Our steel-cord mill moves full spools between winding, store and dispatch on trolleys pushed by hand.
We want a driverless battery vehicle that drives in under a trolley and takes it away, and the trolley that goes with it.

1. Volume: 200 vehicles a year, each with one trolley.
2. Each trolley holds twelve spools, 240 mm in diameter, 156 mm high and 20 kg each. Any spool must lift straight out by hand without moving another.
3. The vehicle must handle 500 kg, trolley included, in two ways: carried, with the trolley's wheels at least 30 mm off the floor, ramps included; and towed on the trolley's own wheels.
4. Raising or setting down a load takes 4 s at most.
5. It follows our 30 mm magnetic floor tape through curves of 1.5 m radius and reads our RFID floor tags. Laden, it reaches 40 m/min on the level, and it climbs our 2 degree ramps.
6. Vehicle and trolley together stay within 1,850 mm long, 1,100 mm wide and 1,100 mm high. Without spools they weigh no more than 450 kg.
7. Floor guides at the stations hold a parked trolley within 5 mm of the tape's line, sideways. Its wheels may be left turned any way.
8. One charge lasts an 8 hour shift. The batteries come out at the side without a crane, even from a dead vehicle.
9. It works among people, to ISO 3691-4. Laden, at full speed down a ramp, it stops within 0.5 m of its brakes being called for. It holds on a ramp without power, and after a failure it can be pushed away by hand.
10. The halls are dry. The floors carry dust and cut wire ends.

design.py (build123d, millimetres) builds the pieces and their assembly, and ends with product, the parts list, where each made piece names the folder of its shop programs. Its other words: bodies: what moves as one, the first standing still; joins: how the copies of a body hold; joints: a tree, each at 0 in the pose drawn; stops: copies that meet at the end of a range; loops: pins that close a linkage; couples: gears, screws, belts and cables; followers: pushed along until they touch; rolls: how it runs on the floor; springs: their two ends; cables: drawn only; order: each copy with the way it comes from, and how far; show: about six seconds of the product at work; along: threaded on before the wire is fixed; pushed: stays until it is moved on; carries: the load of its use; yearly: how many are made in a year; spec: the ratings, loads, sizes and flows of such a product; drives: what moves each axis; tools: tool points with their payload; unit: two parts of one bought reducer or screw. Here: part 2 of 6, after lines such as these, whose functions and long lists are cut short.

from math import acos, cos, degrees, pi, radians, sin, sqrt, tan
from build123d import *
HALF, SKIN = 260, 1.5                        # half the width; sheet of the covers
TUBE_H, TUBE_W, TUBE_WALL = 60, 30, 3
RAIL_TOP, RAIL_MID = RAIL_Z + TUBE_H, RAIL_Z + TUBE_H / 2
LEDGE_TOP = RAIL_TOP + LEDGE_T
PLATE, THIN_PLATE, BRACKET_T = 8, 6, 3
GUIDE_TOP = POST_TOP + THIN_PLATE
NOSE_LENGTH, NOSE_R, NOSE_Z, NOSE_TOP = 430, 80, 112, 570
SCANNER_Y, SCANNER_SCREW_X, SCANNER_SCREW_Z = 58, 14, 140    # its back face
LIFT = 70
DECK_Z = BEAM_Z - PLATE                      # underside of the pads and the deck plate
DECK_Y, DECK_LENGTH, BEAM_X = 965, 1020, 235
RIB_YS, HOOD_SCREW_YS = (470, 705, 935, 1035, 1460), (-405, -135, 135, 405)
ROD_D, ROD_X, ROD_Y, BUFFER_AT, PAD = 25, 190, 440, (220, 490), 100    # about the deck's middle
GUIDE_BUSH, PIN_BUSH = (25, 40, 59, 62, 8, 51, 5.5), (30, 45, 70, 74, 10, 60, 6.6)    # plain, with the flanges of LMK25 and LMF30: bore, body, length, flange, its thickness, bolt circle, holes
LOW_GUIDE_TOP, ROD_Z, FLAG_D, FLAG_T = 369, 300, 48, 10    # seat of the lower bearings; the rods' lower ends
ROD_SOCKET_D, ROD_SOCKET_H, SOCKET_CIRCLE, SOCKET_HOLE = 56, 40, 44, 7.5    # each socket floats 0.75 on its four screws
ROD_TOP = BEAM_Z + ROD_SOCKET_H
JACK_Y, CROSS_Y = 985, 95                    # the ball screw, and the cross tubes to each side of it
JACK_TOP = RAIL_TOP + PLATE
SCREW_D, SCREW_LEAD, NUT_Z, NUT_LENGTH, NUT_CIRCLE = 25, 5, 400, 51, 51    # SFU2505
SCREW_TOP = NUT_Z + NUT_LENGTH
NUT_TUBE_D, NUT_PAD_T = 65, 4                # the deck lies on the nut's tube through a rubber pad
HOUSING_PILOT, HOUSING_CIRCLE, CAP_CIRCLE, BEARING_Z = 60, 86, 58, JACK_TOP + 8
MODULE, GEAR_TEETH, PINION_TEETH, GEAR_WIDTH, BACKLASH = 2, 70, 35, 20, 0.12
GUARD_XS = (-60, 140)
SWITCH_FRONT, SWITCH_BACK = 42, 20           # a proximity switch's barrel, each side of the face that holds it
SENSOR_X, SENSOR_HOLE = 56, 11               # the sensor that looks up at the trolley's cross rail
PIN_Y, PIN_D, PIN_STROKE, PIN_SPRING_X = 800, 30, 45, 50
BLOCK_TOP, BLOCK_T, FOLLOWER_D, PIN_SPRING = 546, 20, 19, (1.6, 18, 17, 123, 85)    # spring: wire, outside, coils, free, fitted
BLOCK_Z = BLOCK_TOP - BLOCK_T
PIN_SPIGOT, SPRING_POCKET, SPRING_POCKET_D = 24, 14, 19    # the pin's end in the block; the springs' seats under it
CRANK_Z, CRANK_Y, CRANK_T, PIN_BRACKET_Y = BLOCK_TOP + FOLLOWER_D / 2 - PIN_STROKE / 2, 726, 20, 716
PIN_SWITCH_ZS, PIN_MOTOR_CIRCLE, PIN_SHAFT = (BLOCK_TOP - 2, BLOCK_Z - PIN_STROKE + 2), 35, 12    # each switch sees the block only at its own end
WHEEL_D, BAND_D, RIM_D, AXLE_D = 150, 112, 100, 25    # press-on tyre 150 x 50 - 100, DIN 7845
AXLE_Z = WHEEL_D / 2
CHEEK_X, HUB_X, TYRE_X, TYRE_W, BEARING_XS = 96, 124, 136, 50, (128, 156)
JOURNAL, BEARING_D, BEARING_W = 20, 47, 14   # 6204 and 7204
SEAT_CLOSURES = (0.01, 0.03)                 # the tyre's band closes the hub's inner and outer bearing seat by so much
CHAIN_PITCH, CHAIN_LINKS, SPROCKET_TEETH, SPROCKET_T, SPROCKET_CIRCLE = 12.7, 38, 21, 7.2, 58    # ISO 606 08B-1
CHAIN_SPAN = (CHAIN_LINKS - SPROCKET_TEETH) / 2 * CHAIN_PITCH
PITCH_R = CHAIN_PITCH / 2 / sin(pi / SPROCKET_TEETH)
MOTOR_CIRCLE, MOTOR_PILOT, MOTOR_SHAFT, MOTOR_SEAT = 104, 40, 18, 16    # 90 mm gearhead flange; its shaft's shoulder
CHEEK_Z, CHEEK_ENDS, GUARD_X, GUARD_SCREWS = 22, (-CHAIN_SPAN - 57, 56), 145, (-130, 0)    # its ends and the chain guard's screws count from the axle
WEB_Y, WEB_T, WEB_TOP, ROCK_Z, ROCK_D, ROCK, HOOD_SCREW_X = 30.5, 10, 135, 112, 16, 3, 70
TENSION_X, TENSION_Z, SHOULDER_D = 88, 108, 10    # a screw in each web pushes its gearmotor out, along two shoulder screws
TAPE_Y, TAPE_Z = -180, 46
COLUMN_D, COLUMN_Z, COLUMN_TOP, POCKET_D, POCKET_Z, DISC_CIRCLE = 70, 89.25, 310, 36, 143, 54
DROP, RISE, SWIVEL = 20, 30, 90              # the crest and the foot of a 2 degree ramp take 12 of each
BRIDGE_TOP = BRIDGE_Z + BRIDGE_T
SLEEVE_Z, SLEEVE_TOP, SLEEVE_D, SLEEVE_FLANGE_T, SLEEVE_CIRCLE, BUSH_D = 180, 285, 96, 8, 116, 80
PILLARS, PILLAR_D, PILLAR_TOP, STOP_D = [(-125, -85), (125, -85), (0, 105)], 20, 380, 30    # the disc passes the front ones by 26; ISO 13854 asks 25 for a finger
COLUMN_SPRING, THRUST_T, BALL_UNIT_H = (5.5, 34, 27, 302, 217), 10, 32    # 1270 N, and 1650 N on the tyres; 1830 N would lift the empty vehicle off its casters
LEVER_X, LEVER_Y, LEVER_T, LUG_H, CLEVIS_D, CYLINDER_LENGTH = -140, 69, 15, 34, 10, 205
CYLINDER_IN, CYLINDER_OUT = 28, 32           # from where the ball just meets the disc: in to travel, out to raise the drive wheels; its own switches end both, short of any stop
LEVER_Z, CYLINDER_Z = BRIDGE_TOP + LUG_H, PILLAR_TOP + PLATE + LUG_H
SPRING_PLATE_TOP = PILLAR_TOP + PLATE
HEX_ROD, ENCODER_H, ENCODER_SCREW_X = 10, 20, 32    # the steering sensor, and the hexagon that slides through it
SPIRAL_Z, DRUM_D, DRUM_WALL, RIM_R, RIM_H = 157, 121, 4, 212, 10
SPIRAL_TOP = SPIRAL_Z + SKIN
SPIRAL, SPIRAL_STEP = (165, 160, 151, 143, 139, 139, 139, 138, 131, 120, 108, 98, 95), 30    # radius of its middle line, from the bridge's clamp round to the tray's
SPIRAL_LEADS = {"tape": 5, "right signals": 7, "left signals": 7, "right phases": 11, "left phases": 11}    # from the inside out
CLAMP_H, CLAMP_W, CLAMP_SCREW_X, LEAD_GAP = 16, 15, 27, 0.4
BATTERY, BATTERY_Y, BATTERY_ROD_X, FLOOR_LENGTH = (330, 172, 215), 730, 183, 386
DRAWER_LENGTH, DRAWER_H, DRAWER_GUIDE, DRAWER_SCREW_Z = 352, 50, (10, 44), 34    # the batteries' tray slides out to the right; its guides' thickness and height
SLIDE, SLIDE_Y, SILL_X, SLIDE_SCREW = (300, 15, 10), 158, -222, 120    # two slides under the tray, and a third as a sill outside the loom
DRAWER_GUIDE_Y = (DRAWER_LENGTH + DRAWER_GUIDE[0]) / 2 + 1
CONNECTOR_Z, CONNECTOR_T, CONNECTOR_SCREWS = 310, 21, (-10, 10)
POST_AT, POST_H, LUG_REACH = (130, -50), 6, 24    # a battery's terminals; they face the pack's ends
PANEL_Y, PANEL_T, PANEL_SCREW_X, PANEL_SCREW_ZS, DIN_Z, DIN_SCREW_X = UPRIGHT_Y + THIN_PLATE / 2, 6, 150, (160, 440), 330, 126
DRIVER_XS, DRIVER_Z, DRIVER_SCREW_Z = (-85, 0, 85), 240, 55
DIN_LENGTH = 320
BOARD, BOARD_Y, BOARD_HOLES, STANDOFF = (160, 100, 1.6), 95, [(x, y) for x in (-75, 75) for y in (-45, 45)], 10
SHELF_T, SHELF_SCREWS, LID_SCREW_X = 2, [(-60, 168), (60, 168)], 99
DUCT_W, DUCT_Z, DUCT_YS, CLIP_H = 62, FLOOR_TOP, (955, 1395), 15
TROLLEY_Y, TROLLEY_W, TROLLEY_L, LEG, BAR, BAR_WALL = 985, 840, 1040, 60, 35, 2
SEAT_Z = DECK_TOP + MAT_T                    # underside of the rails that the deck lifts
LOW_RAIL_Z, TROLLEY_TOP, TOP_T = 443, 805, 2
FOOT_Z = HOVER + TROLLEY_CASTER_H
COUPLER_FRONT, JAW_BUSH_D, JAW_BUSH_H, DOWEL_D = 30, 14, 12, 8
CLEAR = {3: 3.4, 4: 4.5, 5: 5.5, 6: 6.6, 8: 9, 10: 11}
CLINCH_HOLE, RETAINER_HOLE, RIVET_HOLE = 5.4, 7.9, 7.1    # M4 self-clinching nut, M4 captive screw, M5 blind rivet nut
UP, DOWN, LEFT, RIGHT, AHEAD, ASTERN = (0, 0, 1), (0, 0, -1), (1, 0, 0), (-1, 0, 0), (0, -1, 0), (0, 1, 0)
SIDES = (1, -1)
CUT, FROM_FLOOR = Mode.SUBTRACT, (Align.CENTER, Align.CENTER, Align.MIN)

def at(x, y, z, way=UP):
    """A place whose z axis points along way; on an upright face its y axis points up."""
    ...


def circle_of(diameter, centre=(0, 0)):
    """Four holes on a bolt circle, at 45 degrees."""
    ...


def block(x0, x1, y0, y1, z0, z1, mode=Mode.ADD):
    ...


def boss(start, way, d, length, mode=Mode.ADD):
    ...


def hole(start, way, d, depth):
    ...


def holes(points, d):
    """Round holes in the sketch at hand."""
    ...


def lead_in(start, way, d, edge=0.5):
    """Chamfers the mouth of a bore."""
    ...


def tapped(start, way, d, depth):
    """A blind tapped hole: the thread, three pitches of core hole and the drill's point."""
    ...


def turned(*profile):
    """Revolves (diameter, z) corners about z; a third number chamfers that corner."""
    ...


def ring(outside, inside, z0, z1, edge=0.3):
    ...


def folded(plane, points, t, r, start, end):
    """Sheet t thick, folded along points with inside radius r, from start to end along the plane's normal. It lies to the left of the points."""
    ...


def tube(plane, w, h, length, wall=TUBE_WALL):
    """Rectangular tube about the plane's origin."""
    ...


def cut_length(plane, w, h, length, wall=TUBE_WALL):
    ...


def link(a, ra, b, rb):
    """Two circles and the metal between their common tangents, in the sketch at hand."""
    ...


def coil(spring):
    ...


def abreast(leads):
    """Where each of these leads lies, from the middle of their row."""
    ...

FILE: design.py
def make_scanner():
    """Hangs head down, and looks out through the slot under the nose."""
    with BuildPart() as p:
        with BuildSketch(Plane.XY.offset(NOSE_Z - SCANNER_SCREW_Z)):
            with Locations((0, -25)):
                RectangleRounded(50, 50, 6)
        extrude(amount=48)
        boss((0, -25, NOSE_Z - SCANNER_SCREW_Z), DOWN, 46, NOSE_Z - LEDGE_TOP - 2)
        for k in SIDES:
            hole((k * SCANNER_SCREW_X, 0, 0), AHEAD, 4, 8)
    return p.part


# ======== Drive wheels. Along z, outward from the vehicle's middle
OUTER_X = TYRE_X + TYRE_W
AXLE_END = BEARING_XS[1] + BEARING_W
CIRCLIP_X, END_GAP = AXLE_END + 0.2, 1    # every shaft ends short of its washer, so that the end screw clamps the stack


def make_wheel_hub():
    rim = RIM_D + 0.2    # the tyre's band is pressed on first, against a shoulder
    inner_seat, seat = (BEARING_D - 0.02 + closure for closure in SEAT_CLOSURES)    # N7 under the band: the outer rings turn under the load
    step = BEARING_XS[0] + BEARING_W + 1
    with BuildPart() as p:
        turned((32, HUB_X - SPROCKET_T, 0.5), (40, HUB_X - SPROCKET_T, 0.5), (40, HUB_X), (70, HUB_X, 0.5), (70, TYRE_X - 2), (RIM_D + 4, TYRE_X - 2, 0.5),
               (RIM_D + 4, TYRE_X), (rim, TYRE_X), (rim, OUTER_X, 1), (76, OUTER_X, 0.5), (76, AXLE_END + 5), (seat, AXLE_END + 5, 0.5),
               (seat, CIRCLIP_X + 1.85), (49.5, CIRCLIP_X + 1.85), (49.5, CIRCLIP_X), (seat, CIRCLIP_X),    # groove for DIN 472 47 x 1.75
               (seat, step + 1), (inner_seat, step), (inner_seat, BEARING_XS[0]), (40, BEARING_XS[0]), (40, BEARING_XS[0] - 1), (32, BEARING_XS[0] - 1))
        for x, y in circle_of(SPROCKET_CIRCLE):
            tapped((x, y, HUB_X), UP, 6, 11)
    return p.part


def make_tyre_band():
    with BuildPart() as p:
        turned((RIM_D, TYRE_X, 1), (BAND_D, TYRE_X), (BAND_D, OUTER_X), (RIM_D, OUTER_X, 1))
    return p.part


def make_tyre():  # bought with its band
    with BuildPart() as p:
        turned((BAND_D, TYRE_X), (WHEEL_D, TYRE_X + 2, 2), (WHEEL_D, OUTER_X - 2, 2), (BAND_D, OUTER_X))
    return p.part


def make_drive_axle():
    shoulder, end = CHEEK_X + PLATE - 0.5, AXLE_END - END_GAP
    with BuildPart() as p:
        half = [(AXLE_D, shoulder, 0.5), (JOURNAL, shoulder), (JOURNAL, end, 0.5), (0, end)]
        turned(*[(q[0], -q[1], *q[2:]) for q in half[::-1]], *half)
        for k in SIDES:
            tapped((0, 0, k * end), (0, 0, -k), 8, 17)
    return p.part


def spacer(length):
    with BuildPart() as p:
        ring(28, JOURNAL + 0.2, 0, length)
    return p.part


def make_long_spacer():
    return spacer(BEARING_XS[0] - CHEEK_X - PLATE)


def make_short_spacer():
    return spacer(BEARING_XS[1] - BEARING_XS[0] - BEARING_W)


def make_end_washer():
    with BuildPart() as p:
        with BuildSketch():
            Circle(14)
            Circle(4.25, mode=CUT)
        extrude(amount=BRACKET_T)
    return p.part


# ======== Drive unit and its column
GUIDE_SCREWS, CLAMP_SCREWS = circle_of(MOTOR_CIRCLE)[:2], circle_of(MOTOR_CIRCLE)[2:]    # a wheel motor's screws: under the chain, and clear of it


def make_cheek():  # about the axle; slots let the gearmotor tension its chain
    with BuildPart() as p:
        with BuildSketch():
            with Locations((CHEEK_ENDS[0], CHEEK_Z - AXLE_Z)):
                RectangleRounded(CHEEK_ENDS[1] - CHEEK_ENDS[0], WEB_TOP - CHEEK_Z, 8, align=Align.MIN)
            Circle(AXLE_D / 2, mode=CUT)
            with Locations((-CHAIN_SPAN, 0)):
                SlotCenterToCenter(4, MOTOR_PILOT + 0.4, mode=CUT)
                for screws, width in ((GUIDE_SCREWS, SHOULDER_D + 0.3), (CLAMP_SCREWS, CLEAR[8])):
                    with Locations(*screws):
                        SlotCenterToCenter(4, width, mode=CUT)
        extrude(amount=PLATE)
        lead_in((0, 0, PLATE), DOWN, AXLE_D)
        for x in GUARD_SCREWS:
            tapped((x, WEB_TOP - AXLE_Z, PLATE / 2), AHEAD, 4, 8)
    return p.part


def make_chain_guard():  # about the axle; it slides off past the motor, with the wheel in place
    low, top, clear = CHEEK_Z - AXLE_Z - 0.5, WEB_TOP - AXLE_Z, TYRE_X - 3
    with BuildPart() as p:
        folded(Plane.YZ, [(low, CHEEK_X), (low, GUARD_X), (top, GUARD_X), (top, CHEEK_X)], SKIN, SKIN, *CHEEK_ENDS)
        block(-60, WHEEL_D, -WHEEL_D, WHEEL_D, clear, OUTER_X, CUT)
        hole((0, 0, clear), UP, WHEEL_D + 6, TYRE_W)
        for x in GUARD_SCREWS:
            hole((x, top, CHEEK_X + PLATE / 2), ASTERN, CLEAR[4], SKIN)
        for x, y in CLAMP_SCREWS:    # for the key
            hole((x - CHAIN_SPAN, y, GUARD_X), UP, 10, SKIN)
    return p.part


def make_guard_end():  # stands on the cheek, and shuts an end of the chain guard
    with BuildPart() as p:
        with BuildSketch(Plane.YZ):
            Rectangle(WEB_TOP - CHEEK_Z - 16, TYRE_X - 3 - CHEEK_X - PLATE, align=(Align.CENTER, Align.MIN))
        extrude(amount=BRACKET_T / 2, both=True)
    return p.part


def make_web():  # about the rock pin
    top = WEB_TOP - ROCK_Z
    with BuildPart() as p:
        with BuildSketch(Plane.XZ):
            with Locations((0, top)):
                Rectangle(2 * CHEEK_X, 70, align=(Align.CENTER, Align.MAX))
            Circle(ROCK_D / 2, mode=CUT)
            holes([(k * TENSION_X, TENSION_Z - ROCK_Z) for k in SIDES], 6)    # M6: one takes the tension screw, the other lets the key through to its twin
        extrude(amount=WEB_T / 2, both=True)
        lead_in((0, -WEB_T / 2, 0), ASTERN, ROCK_D)
        for k in SIDES:
            tapped((k * HOOD_SCREW_X, 0, top), DOWN, 5, 9)
    return p.part


def web_screws():
    return [(i * HOOD_SCREW_X, j * (WEB_Y + WEB_T / 2)) for j in (-1, 1) for i in SIDES]


def make_sensor_hood():  # lies on both webs; shields the front motor, and carries the tape sensor and the cable tray; about the swivel axis
    front, top = TAPE_Y + 21, WEB_TOP + BRACKET_T
    with BuildPart() as p:
        folded(Plane.YZ, [(DRUM_D / 2 + 8, top), (front, top), (front, TAPE_Z + BRACKET_T), (TAPE_Y - 18, TAPE_Z + BRACKET_T)], BRACKET_T, BRACKET_T, -88, 88)
        hole((0, 0, WEB_TOP), UP, COLUMN_D + 8, BRACKET_T)
        for x, y in web_screws():
            hole((x, y, WEB_TOP), UP, CLEAR[5], BRACKET_T)
        for k in SIDES:
            hole((k * HOOD_SCREW_X, TAPE_Y - 4, TAPE_Z), UP, CLEAR[4], BRACKET_T)
    return p.part


def make_cable_drum():  # carries the tray; wound on it, the phase cables would still keep 7.5 diameters' radius
    height = SPIRAL_TOP + RIM_H - WEB_TOP - BRACKET_T
    with BuildPart() as p:
        Cylinder(DRUM_D / 2, height, align=FROM_FLOOR)
        hole((0, 0, 0), UP, DRUM_D - 2 * DRUM_WALL, height)
    return p.part


def make_cable_tray():  # turns with the drive unit, above its tyres
    with BuildPart() as p:
        with BuildSketch():
            Circle(RIM_R + 2 * BRACKET_T)
            Circle(DRUM_D / 2, mode=CUT)
            holes([(SPIRAL[-1] + k * CLAMP_SCREW_X, 0) for k in SIDES], CLINCH_HOLE)
            holes(web_screws() + [(k * HOOD_SCREW_X, TAPE_Y - 4) for k in SIDES], 11)    # a driver reaches the hood's and the tape sensor's screws
        extrude(amount=SKIN)
        with BuildSketch() as window:    # behind their clamp, the leads go down to the motors
            Polygon((68, -14), (121, -14), (108, -66), (72, -104), (38, -58), (58, -38), align=None)
            fillet(window.vertices(), 6)
        extrude(amount=SKIN, both=True, mode=CUT)
    return p.part


def make_tray_rim():  # keeps the unwound spiral on the tray
    with BuildPart() as p:
        Cylinder(RIM_R + BRACKET_T, RIM_H, align=FROM_FLOOR)
        hole((0, 0, 0), UP, 2 * RIM_R, RIM_H)
    return p.part


def make_spiral_clamp():  # the leads pass along y, and each is squeezed by 0.3
    with BuildPart() as p:
        with BuildSketch(Plane.XZ):
            RectangleRounded(2 * CLAMP_SCREW_X + 11, CLAMP_H, 1, align=(Align.CENTER, Align.MIN))
            for name, x in abreast(SPIRAL_LEADS).items():
                with Locations((x, 0)):
                    Rectangle(SPIRAL_LEADS[name] + 2 * LEAD_GAP, 2 * (SPIRAL_LEADS[name] - 0.3), mode=CUT)
        extrude(amount=CLAMP_W / 2, both=True)
        for k in SIDES:
            hole((k * CLAMP_SCREW_X, 0, 0), UP, CLEAR[4], CLAMP_H)
    return p.part


def make_column():  # its foot meets the axle at full rock
    d = COLUMN_D - 0.08
    with BuildPart() as p:
        turned((0, COLUMN_Z), (d, COLUMN_Z, 1), (d, COLUMN_TOP, 1), (POCKET_D, COLUMN_TOP, 1), (POCKET_D, POCKET_Z), (0, POCKET_Z))
        for k in SIDES:
            block(-40, 40, k * (WEB_Y - 0.3), k * 40, COLUMN_Z, WEB_TOP + 5, CUT)
        hole((0, -40, ROCK_Z), ASTERN, ROCK_D, 80)
        lead_in((0, 0.3 - WEB_Y, ROCK_Z), ASTERN, ROCK_D)
        for x, y in circle_of(DISC_CIRCLE):
            tapped((x, y, COLUMN_TOP), DOWN, 6, 12)
        tapped((0, 0, POCKET_Z), DOWN, 6, 12)
    return p.part


def make_sensor_rod():  # stands in the column, inside the spring, and turns the steering sensor at any height
    with BuildPart() as p:
        with BuildSketch():
            RegularPolygon(HEX_ROD / 2, 6, major_radius=False)
        extrude(amount=SPRING_PLATE_TOP + ENCODER_H + DROP + 2 - POCKET_Z)
        tapped((0, 0, 0), UP, 6, 12)
    return p.part


def headed_pin(d, grip, groove, clip):
    """The head bears at z = 0; the groove for an E-clip (DIN 6799) follows the grip."""
    shank = d - 0.05
    with BuildPart() as p:
        turned((0, 4), (d + 6, 4, 0.5), (d + 6, 0), (shank, 0), (shank, -grip), (groove, -grip), (groove, -grip - clip - 0.1), (shank, -grip - clip - 0.1),
               (shank, -grip - clip - 4, 1), (0, -grip - clip - 4))
    return p.part


ROCK_GRIP, CLEVIS_GRIP = 2 * (WEB_Y + WEB_T) + 0.8, LEVER_T + 1 + 2 * PLATE + 0.8


def make_rock_pin():
    return headed_pin(ROCK_D, ROCK_GRIP, 12, 1.3)


def make_clevis_pin():
    return headed_pin(CLEVIS_D, CLEVIS_GRIP, 8, 1)


def make_sleeve():  # the lever's tip swings down over its flange
    top, seat = BRIDGE_TOP + SLEEVE_FLANGE_T, BUSH_D - 0.06
    with BuildPart() as p:
        turned((seat, SLEEVE_Z, 0.5), (SLEEVE_D, SLEEVE_Z, 1), (SLEEVE_D, BRIDGE_TOP), (134, BRIDGE_TOP, 0.5), (134, top, 0.5), (SLEEVE_D, top),
              (SLEEVE_D, SLEEVE_TOP, 1), (seat, SLEEVE_TOP, 0.5))
        for x, y in circle_of(SLEEVE_CIRCLE):
            hole((x, y, top), DOWN, CLEAR[8], SLEEVE_FLANGE_T)
    return p.part


def make_disc():  # the lever lifts it, and its sector stops the swivel
    with BuildPart() as p:
        with BuildSketch():
            Circle(PILLARS[2][1] + 10)
            with Locations((0, -STOP_D / 2)):
                Rectangle(250, 150, align=(Align.CENTER, Align.MIN), mode=CUT)
            Circle(PILLARS[2][1] - STOP_D / 2 - 2)
            Circle(POCKET_D / 2 + 0.5, mode=CUT)
        extrude(amount=PLATE)
        with Locations(*[(x, y, PLATE) for x, y in circle_of(DISC_CIRCLE)]):
            CounterSinkHole(CLEAR[6] / 2, 13.44 / 2, counter_sink_angle=90)
    return p.part


def make_column_spring():
    return coil(COLUMN_SPRING)


def make_spring_plate():  # about the swivel axis
    _, (x, front), (_, rear) = PILLARS
    with BuildPart() as p:
        with BuildSketch() as s:
            Polygon((-x - 28, front - 18), (x + 28, front - 18), (86, rear - 6), (20, rear + 16), (-20, rear + 16), align=None)
            fillet(s.vertices(), 12)
            holes(PILLARS, CLEAR[10])
            Circle(HEX_ROD * 0.7, mode=CUT)
            holes([(k * ENCODER_SCREW_X, 0) for k in SIDES], 4)    # M4
        extrude(amount=PLATE)
    return p.part


def make_spring_cup():  # centres the upper thrust bearing, and stops the disc at full lift
    with BuildPart() as p:
        Cylinder(24, PILLAR_TOP - COLUMN_TOP - PLATE - RISE, align=FROM_FLOOR)
        Cylinder(POCKET_D / 2, 100, mode=CUT)
    return p.part


def make_stop_sleeve():
    with BuildPart() as p:
        Cylinder(STOP_D / 2, PILLAR_TOP - BRIDGE_TOP - 8, align=FROM_FLOOR)
        Cylinder(PILLAR_D / 2 + 0.1, 400, mode=CUT)
    return p.part


BALL_SEAT = COLUMN_TOP - BALL_UNIT_H - LEVER_Z    # the ball unit's seat, above the lever's pivot


def make_lever():  # bell crank, about its pivot
    arm = CYLINDER_Z - LEVER_Z
    with BuildPart() as p:
        with BuildSketch(Plane.XZ):
            link((0, 0), 18, (0, arm), 12.5)
            Polygon((0, -18), (14 - LEVER_X, BALL_SEAT - 12), (14 - LEVER_X, BALL_SEAT), (-22 - LEVER_X, BALL_SEAT), (24, 17), (8, 40), (0, 40), align=None)
            holes([(0, 0), (0, arm)], CLEVIS_D)
        extrude(amount=LEVER_T / 2, both=True)
        for z in (0, arm):
            lead_in((0, -LEVER_T / 2, z), ASTERN, CLEVIS_D)
        hole((-LEVER_X, 0, BALL_SEAT), DOWN, 8, 30)    # M8
    return p.part


# ======== Bought parts of the drives
def make_gearmotor():
    """Gearhead, motor and brake behind the flange at z = 0."""
    with BuildPart() as p:
        with BuildSketch():
            RectangleRounded(90, 90, 6)
        extrude(amount=-60)
        with BuildSketch(Plane.XY.offset(-60)) as s:
            Rectangle(86, 86)
            chamfer(s.vertices(), 12)
        extrude(amount=-80)
        turned((0, -180), (78, -180, 3), (78, -140), (0, -140))
        boss((0, 0, 0), UP, MOTOR_PILOT - 0.04, 4)
        hole((0, 0, 4), DOWN, 22.1, 34)
        for x, y in circle_of(MOTOR_CIRCLE):
            hole((x, y, 0), DOWN, 8, 16)
    return p.part


def keyseat(d, z0, z1):
    """For a key 6 x 6 to DIN 6885, on the +y side."""
    with BuildSketch(Plane(at(0, d / 2, (z0 + z1) / 2, ASTERN))) as s:
        SlotOverall(z1 - z0, 6, rotation=90)
    extrude(s.sketch, -3.5, mode=CUT)


def keyed_bore(d):
    Circle(d / 2, mode=CUT)
    Rectangle(6, d / 2 + 2.8, align=(Align.CENTER, Align.MIN), mode=CUT)


def make_motor_shaft():
    end = MOTOR_SEAT + GEAR_WIDTH - END_GAP
    with BuildPart() as p:
        turned((0, -30), (22, -30), (22, MOTOR_SEAT), (MOTOR_SHAFT, MOTOR_SEAT), (MOTOR_SHAFT, end, 0.5), (0, end))
        keyseat(MOTOR_SHAFT, MOTOR_SEAT + 2, MOTOR_SEAT + 18)
        hole((0, 0, end), DOWN, 8, 17)
    return p.part


def make_key():
    with BuildPart() as p:
        with BuildSketch(Plane.XZ):
            SlotOverall(16, 6, rotation=90)
        extrude(amount=-6)
    return p.part


def sprocket_teeth(first_gap):
    with BuildSketch(Plane.XY.offset(HUB_X - SPROCKET_T)) as s:
        Circle(PITCH_R + 2.6)
        with PolarLocations(PITCH_R, SPROCKET_TEETH, first_gap):
            Circle(4.35, mode=CUT)
            Polygon((-1.8, 3.96), (-1.8, -3.96), (4, -6.3), (4, 6.3), align=None, mode=CUT)
    extrude(s.sketch, SPROCKET_T)


def make_wheel_sprocket():
    with BuildPart() as p:
        sprocket_teeth(90)
        hole((0, 0, HUB_X), DOWN, 40.04, SPROCKET_T)
        for x, y in circle_of(SPROCKET_CIRCLE):
            hole((x, y, HUB_X), DOWN, CLEAR[6], SPROCKET_T)
    return p.part


def make_motor_sprocket():
    with BuildPart() as p:
        sprocket_teeth(-90)
        boss((0, 0, CHEEK_X + MOTOR_SEAT), UP, 44, GEAR_WIDTH)
        with BuildSketch():
            Circle(MOTOR_SHAFT / 2)
            Rectangle(6, MOTOR_SHAFT / 2 + 2.8, align=(Align.CENTER, Align.MIN))
        extrude(amount=OUTER_X, mode=CUT)
    return p.part


def chain_pin(k):
    """Pin k of the chain, counted from the top of the wheel's sprocket toward the motor's."""
    straight, step = CHAIN_SPAN / CHAIN_PITCH, 360 / SPROCKET_TEETH
    half, k = divmod(k % CHAIN_LINKS, CHAIN_LINKS // 2)
    spot = Vector(CHAIN_SPAN / 2 - k * CHAIN_PITCH, PITCH_R) if k < straight else Vector(-CHAIN_SPAN / 2, 0) + Vector(0, PITCH_R).rotate(Axis.Z, (k - straight) * step)
    return spot.rotate(Axis.Z, 180 * half) - Vector(CHAIN_SPAN / 2, 0)


def make_chain():
    with BuildPart() as p:
        for d, half in ((8.5, 3.9), (4.45, 8.3)):    # rollers, pins
            with BuildSketch():
                with Locations(*[chain_pin(k) for k in range(CHAIN_LINKS)]):
                    Circle(d / 2)
            extrude(amount=half, both=True)
        for first, z0, z1, height in ((0, 3.9, 5.4, 11.6), (1, 5.6, 7, 10.4)):    # inner plates, outer plates
            with BuildSketch(Plane.XY.offset(z0), Plane.XY.offset(-z1)):
                for k in range(first, CHAIN_LINKS, 2):
                    SlotCenterPoint((chain_pin(k) + chain_pin(k + 1)) / 2, chain_pin(k), height)
            extrude(amount=z1 - z0)
    return p.part


def plain_ring(outside, inside, height, edge=0.3):
    with BuildPart() as p:
        ring(outside, inside, 0, height, edge)
    return p.part


def make_circlip():  # its lugs for the pliers are left off
    with BuildPart() as p:
        with BuildSketch():
            Circle(49.5 / 2)
            with Locations((1, 0)):
                Circle(21.3, mode=CUT)
            Rectangle(30, 8, align=(Align.MIN, Align.CENTER), mode=CUT)
        extrude(amount=1.75)
    return p.part


def make_column_bush():
    with BuildPart() as p:
        turned((COLUMN_D, 5, 0.5), (92, 5), (92, 0), (BUSH_D, 0), (BUSH_D, -35, 1), (COLUMN_D, -35, 0.5))
    return p.part


def make_ball_unit():
    with BuildPart() as p:
        turned((0, -12), (8, -12), (8, 0), (40, 0), (40, BALL_UNIT_H - 6, 5), (0, BALL_UNIT_H - 6))
        with Locations((0, 0, BALL_UNIT_H - 12.5)):
            Sphere(12.5)
    return p.part


def make_cylinder_body():
    """About its rear eye; the rod comes out toward -x."""
    with BuildPart() as p:
        with BuildSketch(Plane.XZ):
            link((0, 0), 12, (-14, 0), 12)
            Circle(CLEVIS_D / 2, mode=CUT)
        extrude(amount=LEVER_T / 2, both=True)
        with BuildSketch(Plane.YZ.offset(-50)):
            link((0, 0), 17, (0, 37), 17)
        extrude(amount=32)
        boss((-50, 0, 0), RIGHT, 30, 95)
        boss((-50, 0, 37), RIGHT, 32, 72)
        hole((-145, 0, 0), LEFT, 20.1, 100)
        boss((-18, 0, 32), LEFT, 14, 6)
        with BuildSketch(Plane.YZ.offset(-12)):    # a 6 mm key winds it by hand, under the control flap
            with Locations((0, 32)):
                RegularPolygon(3, 6, major_radius=False)
        extrude(amount=-8, mode=CUT)
    return p.part


def make_cylinder_rod():
    """About the pin in its fork."""
    with BuildPart() as p:
        boss((27, 0, 0), LEFT, 20, CYLINDER_LENGTH - CYLINDER_IN - 74)
        with BuildSketch(Plane.XZ):
            Circle(11)
            Rectangle(28, 22, align=(Align.MIN, Align.CENTER))
            Circle(CLEVIS_D / 2, mode=CUT)
        extrude(amount=(LEVER_T + 1) / 2 + PLATE, both=True)
        block(-12, 20, -(LEVER_T + 1) / 2, (LEVER_T + 1) / 2, -12, 12, CUT)
    return p.part


def make_tape_sensor():
    with BuildPart() as p:
        with BuildSketch():
            RectangleRounded(190, 40, 5)
        extrude(amount=-18)
        for k in SIDES:
            hole((k * HOOD_SCREW_X, -4, 0), DOWN, 4, 8)
    return p.part


def make_steering_sensor():
    with BuildPart() as p:
        with BuildSketch():
            for k in SIDES:
                link((0, 0), 24, (k * ENCODER_SCREW_X, 0), 6)
            holes([(k * ENCODER_SCREW_X, 0) for k in SIDES], CLEAR[4])
        extrude(amount=3)
        turned((0, 0), (48, 0), (48, ENCODER_H - 2, 1), (0, ENCODER_H - 2))
        hole((0, 0, 0), UP, 20.1, ENCODER_H)
    return p.part


def make_steering_rotor():
    with BuildPart() as p:
        with BuildSketch(Plane.XY.offset(1)):
            Circle(10)
            RegularPolygon(HEX_ROD / 2 + 0.03, 6, major_radius=False, mode=CUT)
        extrude(amount=ENCODER_H - 1)
    return p.part


# ======== Deck and its jack
GEAR_Z = JACK_TOP - MOTOR_SEAT - GEAR_WIDTH
HOUSING_TOP = BEARING_Z + 2 * BEARING_W


def make_deck_beam():
    with BuildPart() as p:
        tube(Plane.XZ, TUBE_W, TUBE_H, DECK_LENGTH)
        for y in HOOD_SCREW_YS:
            hole((0, y, TUBE_H / 2), DOWN, RIVET_HOLE, TUBE_WALL)
    return p.part


def make_deck_rib():
    return cut_length(Plane.YZ, TUBE_W, TUBE_H, 2 * BEAM_X - TUBE_W)


def make_deck_pad():  # under a corner of the deck; about its guide rod
    with BuildPart() as p:
        with BuildSketch():
            with Locations((BEAM_X + 10 - ROD_X, DECK_LENGTH / 2 - 5 - ROD_Y)):
                RectangleRounded(PAD - 15, PAD - 5, 6, align=Align.MAX)
            Circle(ROD_D / 2 + 2, mode=CUT)
            holes(circle_of(SOCKET_CIRCLE), 6)    # M6
        extrude(amount=PLATE / 2, both=True)
    return p.part


def make_rod_socket():  # takes the rod's bending; it finds its place on the pad from the rod, and is then screwed tight
    with BuildPart() as p:
        ring(ROD_SOCKET_D, ROD_D + 0.03, 0, ROD_SOCKET_H, 0.5)    # F7, on h6 shafting
        for x, y in circle_of(SOCKET_CIRCLE):
            hole((x, y, 0), UP, SOCKET_HOLE, ROD_SOCKET_H)
        hole((0, 0, ROD_SOCKET_H / 2), RIGHT, 8, ROD_SOCKET_D)    # M8 set screw
    return p.part


def make_deck_plate():  # joins the nut tube and the tow pin to the ribs; about the pin
    y0, y1, jack = RIB_YS[1] - 10 - PIN_Y, RIB_YS[3] + 10 - PIN_Y, (0, JACK_Y - PIN_Y)
    with BuildPart() as p:
        with BuildSketch():
            with Locations((0, (y0 + y1) / 2)):
                RectangleRounded(150, y1 - y0, 8)
            Circle(PIN_BUSH[1] / 2 + 0.2, mode=CUT)
            holes(circle_of(PIN_BUSH[5]), 6)    # M6
            holes([(k * PIN_SPRING_X, 0) for k in SIDES], CLEAR[8])
            holes(circle_of(NUT_CIRCLE, jack), 12.5)    # oversize: the nut's tube floats on its shoulder screws
            holes([jack], 22)
            holes([(SENSOR_X, TROLLEY_Y - PIN_Y)], 12.5)
            holes([(0, CRANK_Y + CRANK_T / 2 - PIN_Y)], 12)    # M12 x 1, for the crank's switch
        extrude(amount=PLATE)
    return p.part


def make_guide_rod():
    with BuildPart() as p:
        turned((0, 0), (ROD_D, 0, 1), (ROD_D, ROD_TOP - ROD_Z, 1), (0, ROD_TOP - ROD_Z))
        tapped((0, 0, ROD_TOP - ROD_Z), DOWN, 10, 20)
    return p.part


def make_stop_washer():  # on top of the ball screw, where the nut runs up against it, and under the tow pin's block
    with BuildPart() as p:
        with BuildSketch():
            Circle(19)
            Circle(CLEAR[10] / 2, mode=CUT)
        extrude(amount=PLATE)
    return p.part


def make_switch_flag():  # a collar on one guide rod; trips the lift's end switches
    with BuildPart() as p:
        with BuildSketch():
            Circle(FLAG_D / 2)
            Circle(ROD_D / 2, mode=CUT)
        extrude(amount=FLAG_T)
        lead_in((0, 0, FLAG_T), DOWN, ROD_D)
        hole((0, 0, FLAG_T / 2), LEFT, 5, FLAG_D)    # M5 set screw
    return p.part


def make_nut_tube():
    length = DECK_Z - NUT_PAD_T - NUT_Z - 10
    with BuildPart() as p:
        ring(NUT_TUBE_D, 40.1, 0, length, 0.5)
        for x, y in circle_of(NUT_CIRCLE):
            tapped((x, y, 0), UP, 6, 14)
            tapped((x, y, length), DOWN, 6, 14)
    return p.part


def make_nut_pad():  # takes up the frame's and the deck's tilt, so that the ball nut bears only thrust
    with BuildPart() as p:
        with BuildSketch():
            Circle(NUT_TUBE_D / 2 + 2)
            Circle(17, mode=CUT)
            holes(circle_of(NUT_CIRCLE), 8.5)
        extrude(amount=NUT_PAD_T)
    return p.part


def make_screw_housing():
    top, flange, spigot = HOUSING_TOP - 0.2, JACK_TOP + 12, HOUSING_PILOT - 0.04
    with BuildPart() as p:
        turned((40, RAIL_TOP, 0.5), (spigot, RAIL_TOP, 0.5), (spigot, JACK_TOP), (104, JACK_TOP, 0.5), (104, flange, 0.5), (69, flange), (69, top, 0.5),
              (BEARING_D, top, 0.5), (BEARING_D, BEARING_Z), (40, BEARING_Z))
        for x, y in circle_of(HOUSING_CIRCLE):
            hole((x, y, flange), DOWN, CLEAR[8], 12)
        for x, y in circle_of(CAP_CIRCLE):
            tapped((x, y, top), DOWN, 5, 9)
    return p.part


def make_bearing_cap():
    with BuildPart() as p:
        with BuildSketch():
            Circle(37)
            Circle(20, mode=CUT)
            holes(circle_of(CAP_CIRCLE), CLEAR[5])
        extrude(amount=BRACKET_T)
    return p.part


def spur_gear(teeth, bore):
    """20 degree involute teeth; one of them points along +x."""
    pitch = MODULE * teeth / 2
    base, root, tip = pitch * cos(radians(20)), pitch - 1.25 * MODULE, pitch + MODULE
    involute = lambda r: tan(acos(base / r)) - acos(base / r)
    half = lambda r: degrees((pi * MODULE / 2 - BACKLASH) / (2 * pitch) + involute(pitch) - involute(max(r, base)))
    polar = lambda r, a: Vector(r, 0).rotate(Axis.Z, a)
    flank, foot = (root + 0.6, pitch, tip), half(root) + degrees(0.3 / root)
    with BuildSketch() as tooth:
        with BuildLine():
            for k in SIDES:
                ThreePointArc(*[polar(r, k * half(r)) for r in flank])
                Polyline(polar(flank[0], k * half(flank[0])), polar(root, k * foot), (root - 1, 0))
            ThreePointArc(*[polar(tip, k * half(tip)) for k in (-1, 0, 1)])
        make_face()
    with BuildPart() as p:
        with BuildSketch():
            Circle(root)
            with PolarLocations(0, teeth):
                add(tooth.sketch)
            keyed_bore(bore)
        extrude(amount=GEAR_WIDTH)
        lead_in((0, 0, 0), UP, bore)
        lead_in((0, 0, GEAR_WIDTH), DOWN, bore)
    return p.part


def make_gear():
    return spur_gear(GEAR_TEETH, JOURNAL)


def make_pinion():
    return spur_gear(PINION_TEETH, MOTOR_SHAFT)


def make_gear_guard():  # with the cross tubes and the jack plate it boxes the gears in
    x0, x1, half = GUARD_XS[0] - 25, GUARD_XS[1] + 25, CROSS_Y - TUBE_W / 2 - 1
    with BuildPart() as p:
        folded(Plane.XZ, [(x0, TUBE_H - 1), (x0, -SKIN), (x1, -SKIN), (x1, TUBE_H - 1)], SKIN, SKIN, -half, half)
        with BuildSketch():
            with Locations((sum(GUARD_XS) / 2, 0)):
                RectangleRounded(x1 - x0 - 24, 2 * CROSS_Y + TUBE_W, 8)
            holes([(x, k * CROSS_Y) for x in GUARD_XS for k in SIDES], 6.5)
        extrude(amount=-SKIN)
    return p.part


def make_ball_screw():
    """A collar is shrunk on where the thread ends: a 7204 B wants an abutment of 25.6 or more."""
    with BuildPart() as p:
        turned((0, GEAR_Z + END_GAP), (JOURNAL, GEAR_Z + END_GAP, 0.5), (JOURNAL, HOUSING_TOP), (28, HOUSING_TOP, 0.3), (28, HOUSING_TOP + 12, 0.5),
               (SCREW_D, HOUSING_TOP + 12), (SCREW_D, SCREW_TOP, 0.5), (0, SCREW_TOP))
        keyseat(JOURNAL, GEAR_Z + 2, GEAR_Z + 18)
        hole((0, 0, GEAR_Z + END_GAP), UP, 8, 17)
        hole((0, 0, SCREW_TOP), DOWN, 10, 16)
    return p.part


def flanged_bush(bore, body, length, flange, flange_t, circle, hole_d, square=None):
    """Linear bearing or ball nut; its flange bears at z = 0, and its body, h7, points to -z."""
    body -= 0.02
    with BuildPart() as p:
        turned((bore + 0.04, flange_t, 0.3), (flange, flange_t, 0.5), (flange, 0), (body, 0), (body, flange_t - length, 0.5), (bore + 0.04, flange_t - length, 0.3))
        for x, y in circle_of(circle):
            hole((x, y, 0), UP, hole_d, flange_t)
        if square:
            Box(square, square, 2 * length, mode=Mode.INTERSECT)
    return p.part


def make_ball_nut():  # its flange has six holes and two flats, and four holes are used
    return flanged_bush(SCREW_D, 40, NUT_LENGTH, 62, 10, NUT_CIRCLE, CLEAR[6])


def make_buffer():
    with BuildPart() as p:
        turned((0, -6), (6, -6), (6, 0), (25, 0), (25, DECK_Z - LIFT - GUIDE_TOP, 2), (0, DECK_Z - LIFT - GUIDE_TOP))
    return p.part

# ======== Tow pin
SPRING_ROD_Z, SET_SCREW_Z, CRANK_HEEL = BLOCK_Z + SPRING_POCKET - PIN_SPRING[4], 8, 14


def make_tow_pin():  # its shoulder stands on the block, and an end screw draws it down
    length, spigot = SEAT_Z + PIN_STROKE - BLOCK_Z, PIN_SPIGOT - 0.04
    with BuildPart() as p:
        turned((0, END_GAP), (spigot, END_GAP, 0.5), (spigot, BLOCK_T), (PIN_D, BLOCK_T, 0.3), (PIN_D, length, 3), (0, length))
        tapped((0, 0, END_GAP), UP, 10, 20)
    return p.part


def make_pin_block():  # the cam follower rides on its tongue
    tongue, wing = CRANK_Y + CRANK_T + 2 - PIN_Y, PIN_BRACKET_Y + THIN_PLATE + SWITCH_FRONT + 2 - PIN_Y
    with BuildPart() as p:
        with BuildSketch() as s:
            Polygon((-34, tongue), (34, tongue), (34, wing), (64, wing), (64, 26), (-64, 26), (-64, wing), (-34, wing), align=None)
            fillet(s.vertices(), 6.5)
            Circle(PIN_SPIGOT / 2, mode=CUT)
            holes([(k * PIN_SPRING_X, 0) for k in SIDES], 12.5)
        extrude(amount=BLOCK_T)
        lead_in((0, 0, BLOCK_T), DOWN, PIN_SPIGOT)
        for k in SIDES:
            hole((k * PIN_SPRING_X, 0, 0), UP, SPRING_POCKET_D, SPRING_POCKET)
    return p.part


def make_spring_rod():  # its collar stops the block at the top
    with BuildPart() as p:
        turned((0, SPRING_ROD_Z), (12, SPRING_ROD_Z, 0.5), (12, BLOCK_TOP), (18, BLOCK_TOP), (18, DECK_Z, 0.5), (0, DECK_Z))
        tapped((0, 0, DECK_Z), DOWN, 8, 14)
        tapped((0, 0, SPRING_ROD_Z), UP, 6, 12)
    return p.part


def make_pin_spring():
    return coil(PIN_SPRING)


def make_spring_seat():
    with BuildPart() as p:
        with BuildSketch():
            Circle(12.5)
            Circle(CLEAR[6] / 2, mode=CUT)
        extrude(amount=-BRACKET_T)
    return p.part


def make_pin_motor_bracket():  # about the crank's axis
    top, low = DECK_Z - CRANK_Z, PIN_SWITCH_ZS[1] - CRANK_Z - 16
    with BuildPart() as p:
        with BuildSketch(Plane.XZ):
            Polygon((-28, -26), (12, -26), (PIN_SPRING_X - 16, low), (PIN_SPRING_X + 17, low), (PIN_SPRING_X + 17, top), (-28, top), align=None)
            Circle(10.2, mode=CUT)
            holes(circle_of(PIN_MOTOR_CIRCLE), CLEAR[4])
            holes([(PIN_SPRING_X, z - CRANK_Z) for z in PIN_SWITCH_ZS], 12.5)
        extrude(amount=-THIN_PLATE)
    return p.part


def make_crank():  # a set screw bears on the shaft's flat
    with BuildPart() as p:
        with BuildSketch():
            with Locations((0, -CRANK_HEEL)):
                RectangleRounded(24, CRANK_HEEL + PIN_STROKE / 2 + 10, 4, align=(Align.CENTER, Align.MIN))
            Circle(PIN_SHAFT / 2, mode=CUT)
            holes([(0, PIN_STROKE / 2)], 8)    # M8
        extrude(amount=CRANK_T)
        hole((0, PIN_STROKE / 2, CRANK_T), DOWN, 8.1, CRANK_T / 2)    # for the follower's plain shank
        lead_in((0, 0, 0), UP, PIN_SHAFT)
        hole((0, -CRANK_HEEL, SET_SCREW_Z), ASTERN, 6, CRANK_HEEL)    # M6
    return p.part


def make_pin_motor():
    """The worm's case, with the motor across it."""
    with BuildPart() as p:
        with BuildSketch():
            with Locations((3, -9)):
                RectangleRounded(62, 70, 10)
        extrude(amount=-46)
        boss((34, -20, -23), LEFT, 44, 90)
        boss((0, 0, 0), UP, 20, 2)
        hole((0, 0, 2), DOWN, PIN_SHAFT + 0.1, 17)
        for x, y in circle_of(PIN_MOTOR_CIRCLE):
            hole((x, y, 0), DOWN, 4, 8)
    return p.part


def make_pin_motor_shaft():
    end = 25
    with BuildPart() as p:
        turned((0, -15), (PIN_SHAFT, -15), (PIN_SHAFT, end, 0.5), (0, end))
        block(-5, 5, 1.5 - PIN_SHAFT / 2, -PIN_SHAFT, end - 15, end, CUT)
    return p.part


def make_follower_stud():
    with BuildPart() as p:
        turned((0, -CRANK_T), (8, -CRANK_T), (8, 0), (14, 0), (14, 1), (10, 1), (10, 12.2), (14, 12.2), (14, 13.2), (0, 13.2))
        socket(13.2, 4, 4)
    return p.part


def make_proximity_switch(below=SWITCH_BACK, above=SWITCH_FRONT):
    """M12 barrel with one lock nut, which bears at z = 0."""
    with BuildPart() as p:
        turned((0, -below), (12, -below), (12, above, 0.5), (0, above))
        with BuildSketch():
            RegularPolygon(8.5, 6, major_radius=False)
        extrude(amount=4)
    return p.part


def make_crank_switch():
    """Looks down through the deck plate; at top dead centre the crank's tip is 2.5 under it."""
    return make_proximity_switch(PLATE + 2, 25)


# ======== Electrics
def make_battery_tray():  # a drawer: its ears stop on the guides' ends, and its right flange has two grips
    x, half = BATTERY[0] / 2 + BRACKET_T, DRAWER_LENGTH / 2
    flange, ear_z = DRAWER_H - BRACKET_T, DRAWER_SCREW_Z - SLIDE[2]
    with BuildPart() as p:
        folded(Plane.XZ, [(-x - 48, flange), (-x, flange), (-x, 0), (x, 0), (x, flange), (BATTERY_ROD_X + 14, flange)], BRACKET_T, BRACKET_T, -half, half)
        with BuildSketch(Plane.YZ.offset(-x)):
            with Locations((0, ear_z)):
                RectangleRounded(2 * DRAWER_GUIDE_Y + 20, 22, 4)
            holes([(k * DRAWER_GUIDE_Y, ear_z) for k in SIDES], 6.5)
        extrude(amount=BRACKET_T)
        with BuildSketch(Plane.XY.offset(flange)):
            with Locations(*[(-x - 27, k * 100) for k in SIDES]):
                SlotOverall(100, 24, rotation=90)
            with Locations(*[(k * BATTERY_ROD_X, 0) for k in SIDES]):
                Circle(CLEAR[8] / 2)
        extrude(amount=BRACKET_T, mode=CUT)
    return p.part


def make_battery_fence():  # on the tray; holds the batteries fore and aft
    with BuildPart() as p:
        with BuildSketch(Plane.XZ):
            Rectangle(BATTERY[0] - 20, 20, align=(Align.CENTER, Align.MIN))
        extrude(amount=BRACKET_T / 2, both=True)
    return p.part


def make_battery_guide():  # stands on the battery floor, and takes the tray's screw in its end
    (t, height), end = DRAWER_GUIDE, -BATTERY[0] / 2
    with BuildPart() as p:
        with BuildSketch(Plane.XZ):
            Polygon((end, 0), (SLIDE[0] / 2, 0), (SLIDE[0] / 2, height / 2), (end + 50, height / 2), (end + 28, height), (end, height), align=None)
        extrude(amount=t / 2, both=True)
        tapped((end, 0, DRAWER_SCREW_Z), LEFT, 5, 12)
    return p.part


def make_battery_slide():  # its ends slope, and its screws' heads lie half a millimetre under its face
    length, width, height = SLIDE
    with BuildPart() as p:
        with BuildSketch(Plane.XZ):
            Trapezoid(length, height, 45)
        extrude(amount=width / 2, both=True)
        with Locations(*[(k * SLIDE_SCREW, 0, height / 2) for k in SIDES]):
            CounterSinkHole(CLEAR[4] / 2, 5, counter_sink_angle=90)
    return p.part


def make_battery_connector():
    """Both halves, mated, about the fixed half's screws; the leads pass along x, and the batteries' half lies toward -x."""
    with BuildPart() as p:
        with BuildSketch():
            with Locations((2, 0)):
                RectangleRounded(62, 46, 3)
            with Locations((-51, 0)):
                RectangleRounded(42, 46, 3)
            with Locations((-30, 0)):
                Rectangle(4, 38)
            holes([(0, y) for y in CONNECTOR_SCREWS], CLEAR[5])
        extrude(amount=CONNECTOR_T)
    return p.part


def make_battery_bar():  # lies along the joint between the two batteries
    with BuildPart() as p:
        with BuildSketch():
            RectangleRounded(2 * BATTERY_ROD_X + 28, 40, 8)
            holes([(k * BATTERY_ROD_X, 0) for k in SIDES], CLEAR[8])
        extrude(amount=PLATE)
    return p.part


def make_battery():
    w, length, h = BATTERY
    with BuildPart() as p:
        with BuildSketch():
            RectangleRounded(w - 4, length - 4, 6)
        extrude(amount=h - 25)
        chamfer(p.edges().group_by(Axis.Z)[0], 1.5)
        with BuildSketch(Plane.XY.offset(h - 25)):
            RectangleRounded(w, length, 6)
        extrude(amount=25)
        for k in SIDES:
            boss((k * POST_AT[0], POST_AT[1], h), UP, 20, POST_H)
            hole((k * POST_AT[0], POST_AT[1], h + POST_H), DOWN, 8, 12)
    return p.part


def terminal_tab(width, height):
    """A cable lug or a fuse, on a tab for a battery's terminal."""
    with BuildPart() as p:
        with BuildSketch():
            link((0, 0), 9, (0, -LUG_REACH), 6)
            Circle(4.2, mode=CUT)
        extrude(amount=2)
        with BuildSketch():
            with Locations((0, -LUG_REACH)):
                RectangleRounded(width, min(width, 20), 5)
        extrude(amount=height)
    return p.part


def make_terminal_boot():
    """Grips a battery's post, and covers its screw."""
    with BuildPart() as p:
        turned((19.4, 1 - POST_H), (24, 1 - POST_H), (24, 13, 2), (0, 13), (0, 10), (19.4, 10))
        block(-8.5, 8.5, 0, -13, -POST_H, 2.2, CUT)
    return p.part


def make_electrics_plate():  # seen from behind
    with BuildPart() as p:
        with BuildSketch():
            with Locations((0, sum(PANEL_SCREW_ZS) / 2)):
                RectangleRounded(2 * PANEL_SCREW_X + 24, PANEL_SCREW_ZS[1] - PANEL_SCREW_ZS[0] + 30, 6)
            holes([(k * PANEL_SCREW_X, z) for k in SIDES for z in PANEL_SCREW_ZS], CLEAR[6])
            holes([(x, DRIVER_Z + k * DRIVER_SCREW_Z) for x in DRIVER_XS for k in SIDES] + [(k * DIN_SCREW_X, DIN_Z) for k in SIDES], 4)    # M4
            with Locations((0, 418)):
                SlotOverall(250, 44, mode=CUT)    # cable way
        extrude(amount=PANEL_T)
    return p.part


def make_motor_driver():
    with BuildPart() as p:
        block(-37, 37, -61, 61, 0, 4)
        block(-37, 37, -48, 48, 4, 26)
        for k in range(-3, 4):
            block(k * 11 - 1.5, k * 11 + 1.5, -48, 26, 26, 34)
        block(-32, 32, 32, 46, 26, 40)    # plug-in terminals
        for k in SIDES:
            hole((0, k * DRIVER_SCREW_Z, 0), UP, CLEAR[4], 4)
    return p.part


def make_din_rail():  # IEC 60715 TH 35-7.5
    with BuildPart() as p:
        with BuildSketch(Plane.YZ):
            half = [(13.5, 0), (13.5, 6.5), (17.5, 6.5), (17.5, 7.5), (12.5, 7.5), (12.5, 1)]
            Polygon(*half, *[(-y, z) for y, z in half[::-1]], align=None)
        extrude(amount=DIN_LENGTH / 2, both=True)
        for k in SIDES:
            hole((k * DIN_SCREW_X, 0, 0), UP, CLEAR[4], 1)
    return p.part


DIN_UNITS = {"Breaker-1": (141, 36, 84, 74), "Contactor-1": (100, 45, 84, 90), "Contactor-2": (54, 45, 84, 90), "Precharge resistor-1": (22, 18, 84, 70),
             "Converter-1": (-8, 40, 90, 100), "Safety relay-1": (-62.5, 67.5, 100, 114), "Terminal block-1": (-128, 62, 70, 52)}    # x, width, height, depth


def din_unit(name):
    _, w, h, depth = DIN_UNITS[name]
    with BuildPart() as p:
        block(-w / 2, w / 2, -h / 2, h / 2, 3, depth - 18)
        block(-w / 2, w / 2, -22.5, 22.5, depth - 18, depth)
        block(-w / 2, w / 2, -17.5, 17.5, 6.5, 7.5, CUT)
        block(-w / 2, w / 2, -17, 17, 3, 6.5, CUT)    # its foot snaps over the rail's edges
    return p.part


def make_controller_shelf():  # about the board's middle
    back = SHELF_SCREWS[0][1] + 12 - BOARD_Y
    with BuildPart() as p:
        with BuildSketch():
            with Locations((0, back)):
                RectangleRounded(2 * LID_SCREW_X + 20, back + BOARD[1] / 2 + 5, 6, align=(Align.CENTER, Align.MAX))
            holes(BOARD_HOLES, 4.2)
            holes([(x, y - BOARD_Y) for x, y in SHELF_SCREWS], CLEAR[6])
            holes([(k * LID_SCREW_X, 0) for k in SIDES], CLINCH_HOLE)
        extrude(amount=SHELF_T)
    return p.part


def make_controller_lid():  # open at both ends for the plugs
    x, foot = BOARD[0] / 2 + 5, LID_SCREW_X + 9
    with BuildPart() as p:
        folded(Plane.XZ, [(-foot, 0), (-x, 0), (-x, 42), (x, 42), (x, 0), (foot, 0)], SKIN, SKIN, -BOARD[1] / 2, BOARD[1] / 2)
        for k in SIDES:
            hole((k * LID_SCREW_X, 0, 0), UP, 5, SKIN)
    return p.part


def make_controller_board():
    with BuildPart() as p:
        with BuildSketch():
            Rectangle(*BOARD[:2])
            holes(BOARD_HOLES, 3.2)
        extrude(amount=BOARD[2])
    return p.part


def boxed_unit(w, h, depth, screws, through=False):
    """A small unit in a case, on its face z = 0, with holes for M4."""
    with BuildPart() as p:
        with BuildSketch():
            RectangleRounded(w, h, 5)
        extrude(amount=-depth)
        chamfer(p.edges().group_by(Axis.Z)[0], 1.5)
        for x, y in screws:
            hole((x, y, 0), DOWN, CLEAR[4] if through else 4, depth if through else 9)
    return p.part


def make_charging_socket():
    with BuildPart() as p:
        turned((0, -30), (22, -30), (22, 0), (36, 0), (36, 10, 1.5), (20, 10), (20, 2), (0, 2))
    return p.part


def make_cable_clip():
    """The cables pass along y."""
    with BuildPart() as p:
        with BuildSketch(Plane.XZ):
            with Locations((0, CLIP_H / 2)):
                Rectangle(30, CLIP_H)
                RectangleRounded(26, CLIP_H - 4, 2, mode=CUT)
        extrude(amount=7, both=True)
    return p.part


def make_cover_plug():
    """Plug and socket together; the leads pass along y."""
    with BuildPart() as p:
        block(-5, 5, -15, 0, 0, 8)
        block(-4, 4, 0, 15, 1, 7)
        block(-2, 2, -4, 6, 7, 9)    # latch
    return p.part


# ======== Screws, nuts and clips
def socket(z, across, depth):
    with BuildSketch(Plane.XY.offset(z)) as s:
        RegularPolygon(across / 2, 6, major_radius=False)
    extrude(s.sketch, -depth, mode=CUT)


def cap_screw(d, length):  # ISO 4762
    head, key = {4: (7, 3), 5: (8.5, 4), 6: (10, 5), 8: (13, 6), 10: (16, 8)}[d]
    with BuildPart() as p:
        turned((0, -length), (d, -length, d / 10), (d, 0), (head, 0), (head, d, d / 12), (0, d))
        socket(d, key, 0.55 * d)
    return p.part


def button_screw(d, length):  # ISO 7380
    head, high, key = {3: (5.7, 1.65, 2), 4: (7.6, 2.2, 2.5), 5: (9.5, 2.75, 3), 6: (10.5, 3.3, 4), 8: (14, 4.4, 5)}[d]
    with BuildPart() as p:
        with BuildSketch(Plane.XZ):
            with BuildLine():
                Polyline((0.7 * key, high), (0, high), (0, -length), (0.4 * d, -length), (d / 2, d / 10 - length), (d / 2, 0), (head / 2, 0), (head / 2, 0.15 * high))
                RadiusArc((head / 2, 0.15 * high), (0.7 * key, high), -0.65 * head)
            make_face()
        revolve(axis=Axis.Z)
        socket(high, key, 0.6 * high)
    return p.part


def hex_bolt(d, length):  # ISO 4017
    across, high = {8: (13, 5.3), 10: (16, 6.4)}[d]
    with BuildPart() as p:
        turned((0, -length), (d, -length, 0.6), (d, 0), (0, 0))
        with BuildSketch():
            RegularPolygon(across / 2, 6, major_radius=False)
        extrude(amount=high)
    return p.part


def countersunk_screw(d, length):  # ISO 10642
    head, key = 2.24 * d, {4: 2.5, 6: 4}[d]
    with BuildPart() as p:
        turned((0, -length), (d, -length, d / 10), (d, (d - head) / 2), (head, 0), (0, 0))
        socket(0, key, 0.44 * d)
    return p.part


def set_screw(d, length):  # ISO 4026
    with BuildPart() as p:
        turned((0, -length), (d, -length, 0.6), (d, 0), (0, 0))
        socket(0, d / 2, 3)
    return p.part


def stud(d, length):
    return round_part((0, 0), (d, 0, 0.6), (d, -length, 0.6), (0, -length))


def hex_nut(d, across, high):
    with BuildPart() as p:
        with BuildSketch():
            RegularPolygon(across / 2, 6, major_radius=False)
            Circle(d / 2, mode=CUT)
        extrude(amount=high)
    return p.part


def lock_nut(d):  # ISO 7040
    across, high, collar = {8: (13, 6.8, 9.2), 10: (16, 8.4, 11.4)}[d]
    with BuildPart() as p:
        add(hex_nut(d, across, high))
        turned((d, high), (across - 1, high), (across - 1, collar, 1), (d, collar))
    return p.part


def make_keeper():
    with BuildPart() as p:
        turned((0, -10), (5, -10, 0.5), (5, 0), (7, 0), (7, 2), (13, 2), (13, 4.5, 0.5), (0, 4.5))
        socket(4.5, 3, 2.5)
    return p.part


def shoulder_screw(d, length, shoulder, grip):
    """Its shoulder bears at z = 0."""
    with BuildPart() as p:
        turned((0, -length), (d, -length, 0.6), (d, 0), (shoulder, 0), (shoulder, grip), (18, grip), (18, grip + 4, 0.5), (0, grip + 4))
        socket(grip + 4, 5, 3)
    return p.part


def make_rivet_nut():  # its small head and the bulge behind the wall are left off
    return round_part((5.4, 0), (RIVET_HOLE, 0), (RIVET_HOLE, -9.5, 0.5), (5, -9.5), (5, -3.5), (5.4, -3.5))


def e_clip(groove, outside, t):  # DIN 6799
    with BuildPart() as p:
        with BuildSketch():
            Circle(outside / 2)
            Circle(groove / 2, mode=CUT)
            Rectangle(outside, 0.84 * groove, align=(Align.MIN, Align.CENTER), mode=CUT)
        extrude(amount=t)
    return p.part


def round_part(*profile):
    with BuildPart() as p:
        turned(*profile)
    return p.part


# ======== Trolley
def bar(plane, length):
    return cut_length(plane, BAR, BAR, length, BAR_WALL)


def mitred_bar(length):
    """One side of the top frame, along x; its long face looks toward -y."""
    with BuildPart() as p:
        tube(Plane.YZ, BAR, BAR, length, BAR_WALL)
        with BuildSketch():
            Polygon((-length / 2, -BAR / 2), (length / 2, -BAR / 2), (length / 2 - BAR, BAR / 2), (BAR - length / 2, BAR / 2), align=None)
        extrude(amount=BAR, both=True, mode=Mode.INTERSECT)
    return p.part


def make_trolley_top_end():
    return mitred_bar(TROLLEY_W)


def make_trolley_top_side():
    return mitred_bar(TROLLEY_L)


def make_trolley_leg():
    return cut_length(Plane.XY, LEG, LEG, TROLLEY_TOP - BAR - FOOT_Z - PLATE)


def make_trolley_side_rail():
    return bar(Plane.XZ, TROLLEY_L - 2 * LEG)


def make_trolley_end_rail():
    return bar(Plane.YZ, TROLLEY_W - 2 * LEG)


def make_trolley_cross_rail():
    return bar(Plane.YZ, TROLLEY_W - 2 * BAR)


def make_trolley_centre_rail():
    return bar(Plane.XZ, PIN_Y - COUPLER_FRONT - (TROLLEY_Y - TROLLEY_L / 2 + BAR))


def make_trolley_upper_strut():
    return bar(Plane.XY, TROLLEY_TOP - SEAT_Z - 2 * BAR)


def make_trolley_lower_strut():
    return bar(Plane.XY, SEAT_Z - LOW_RAIL_Z - BAR)
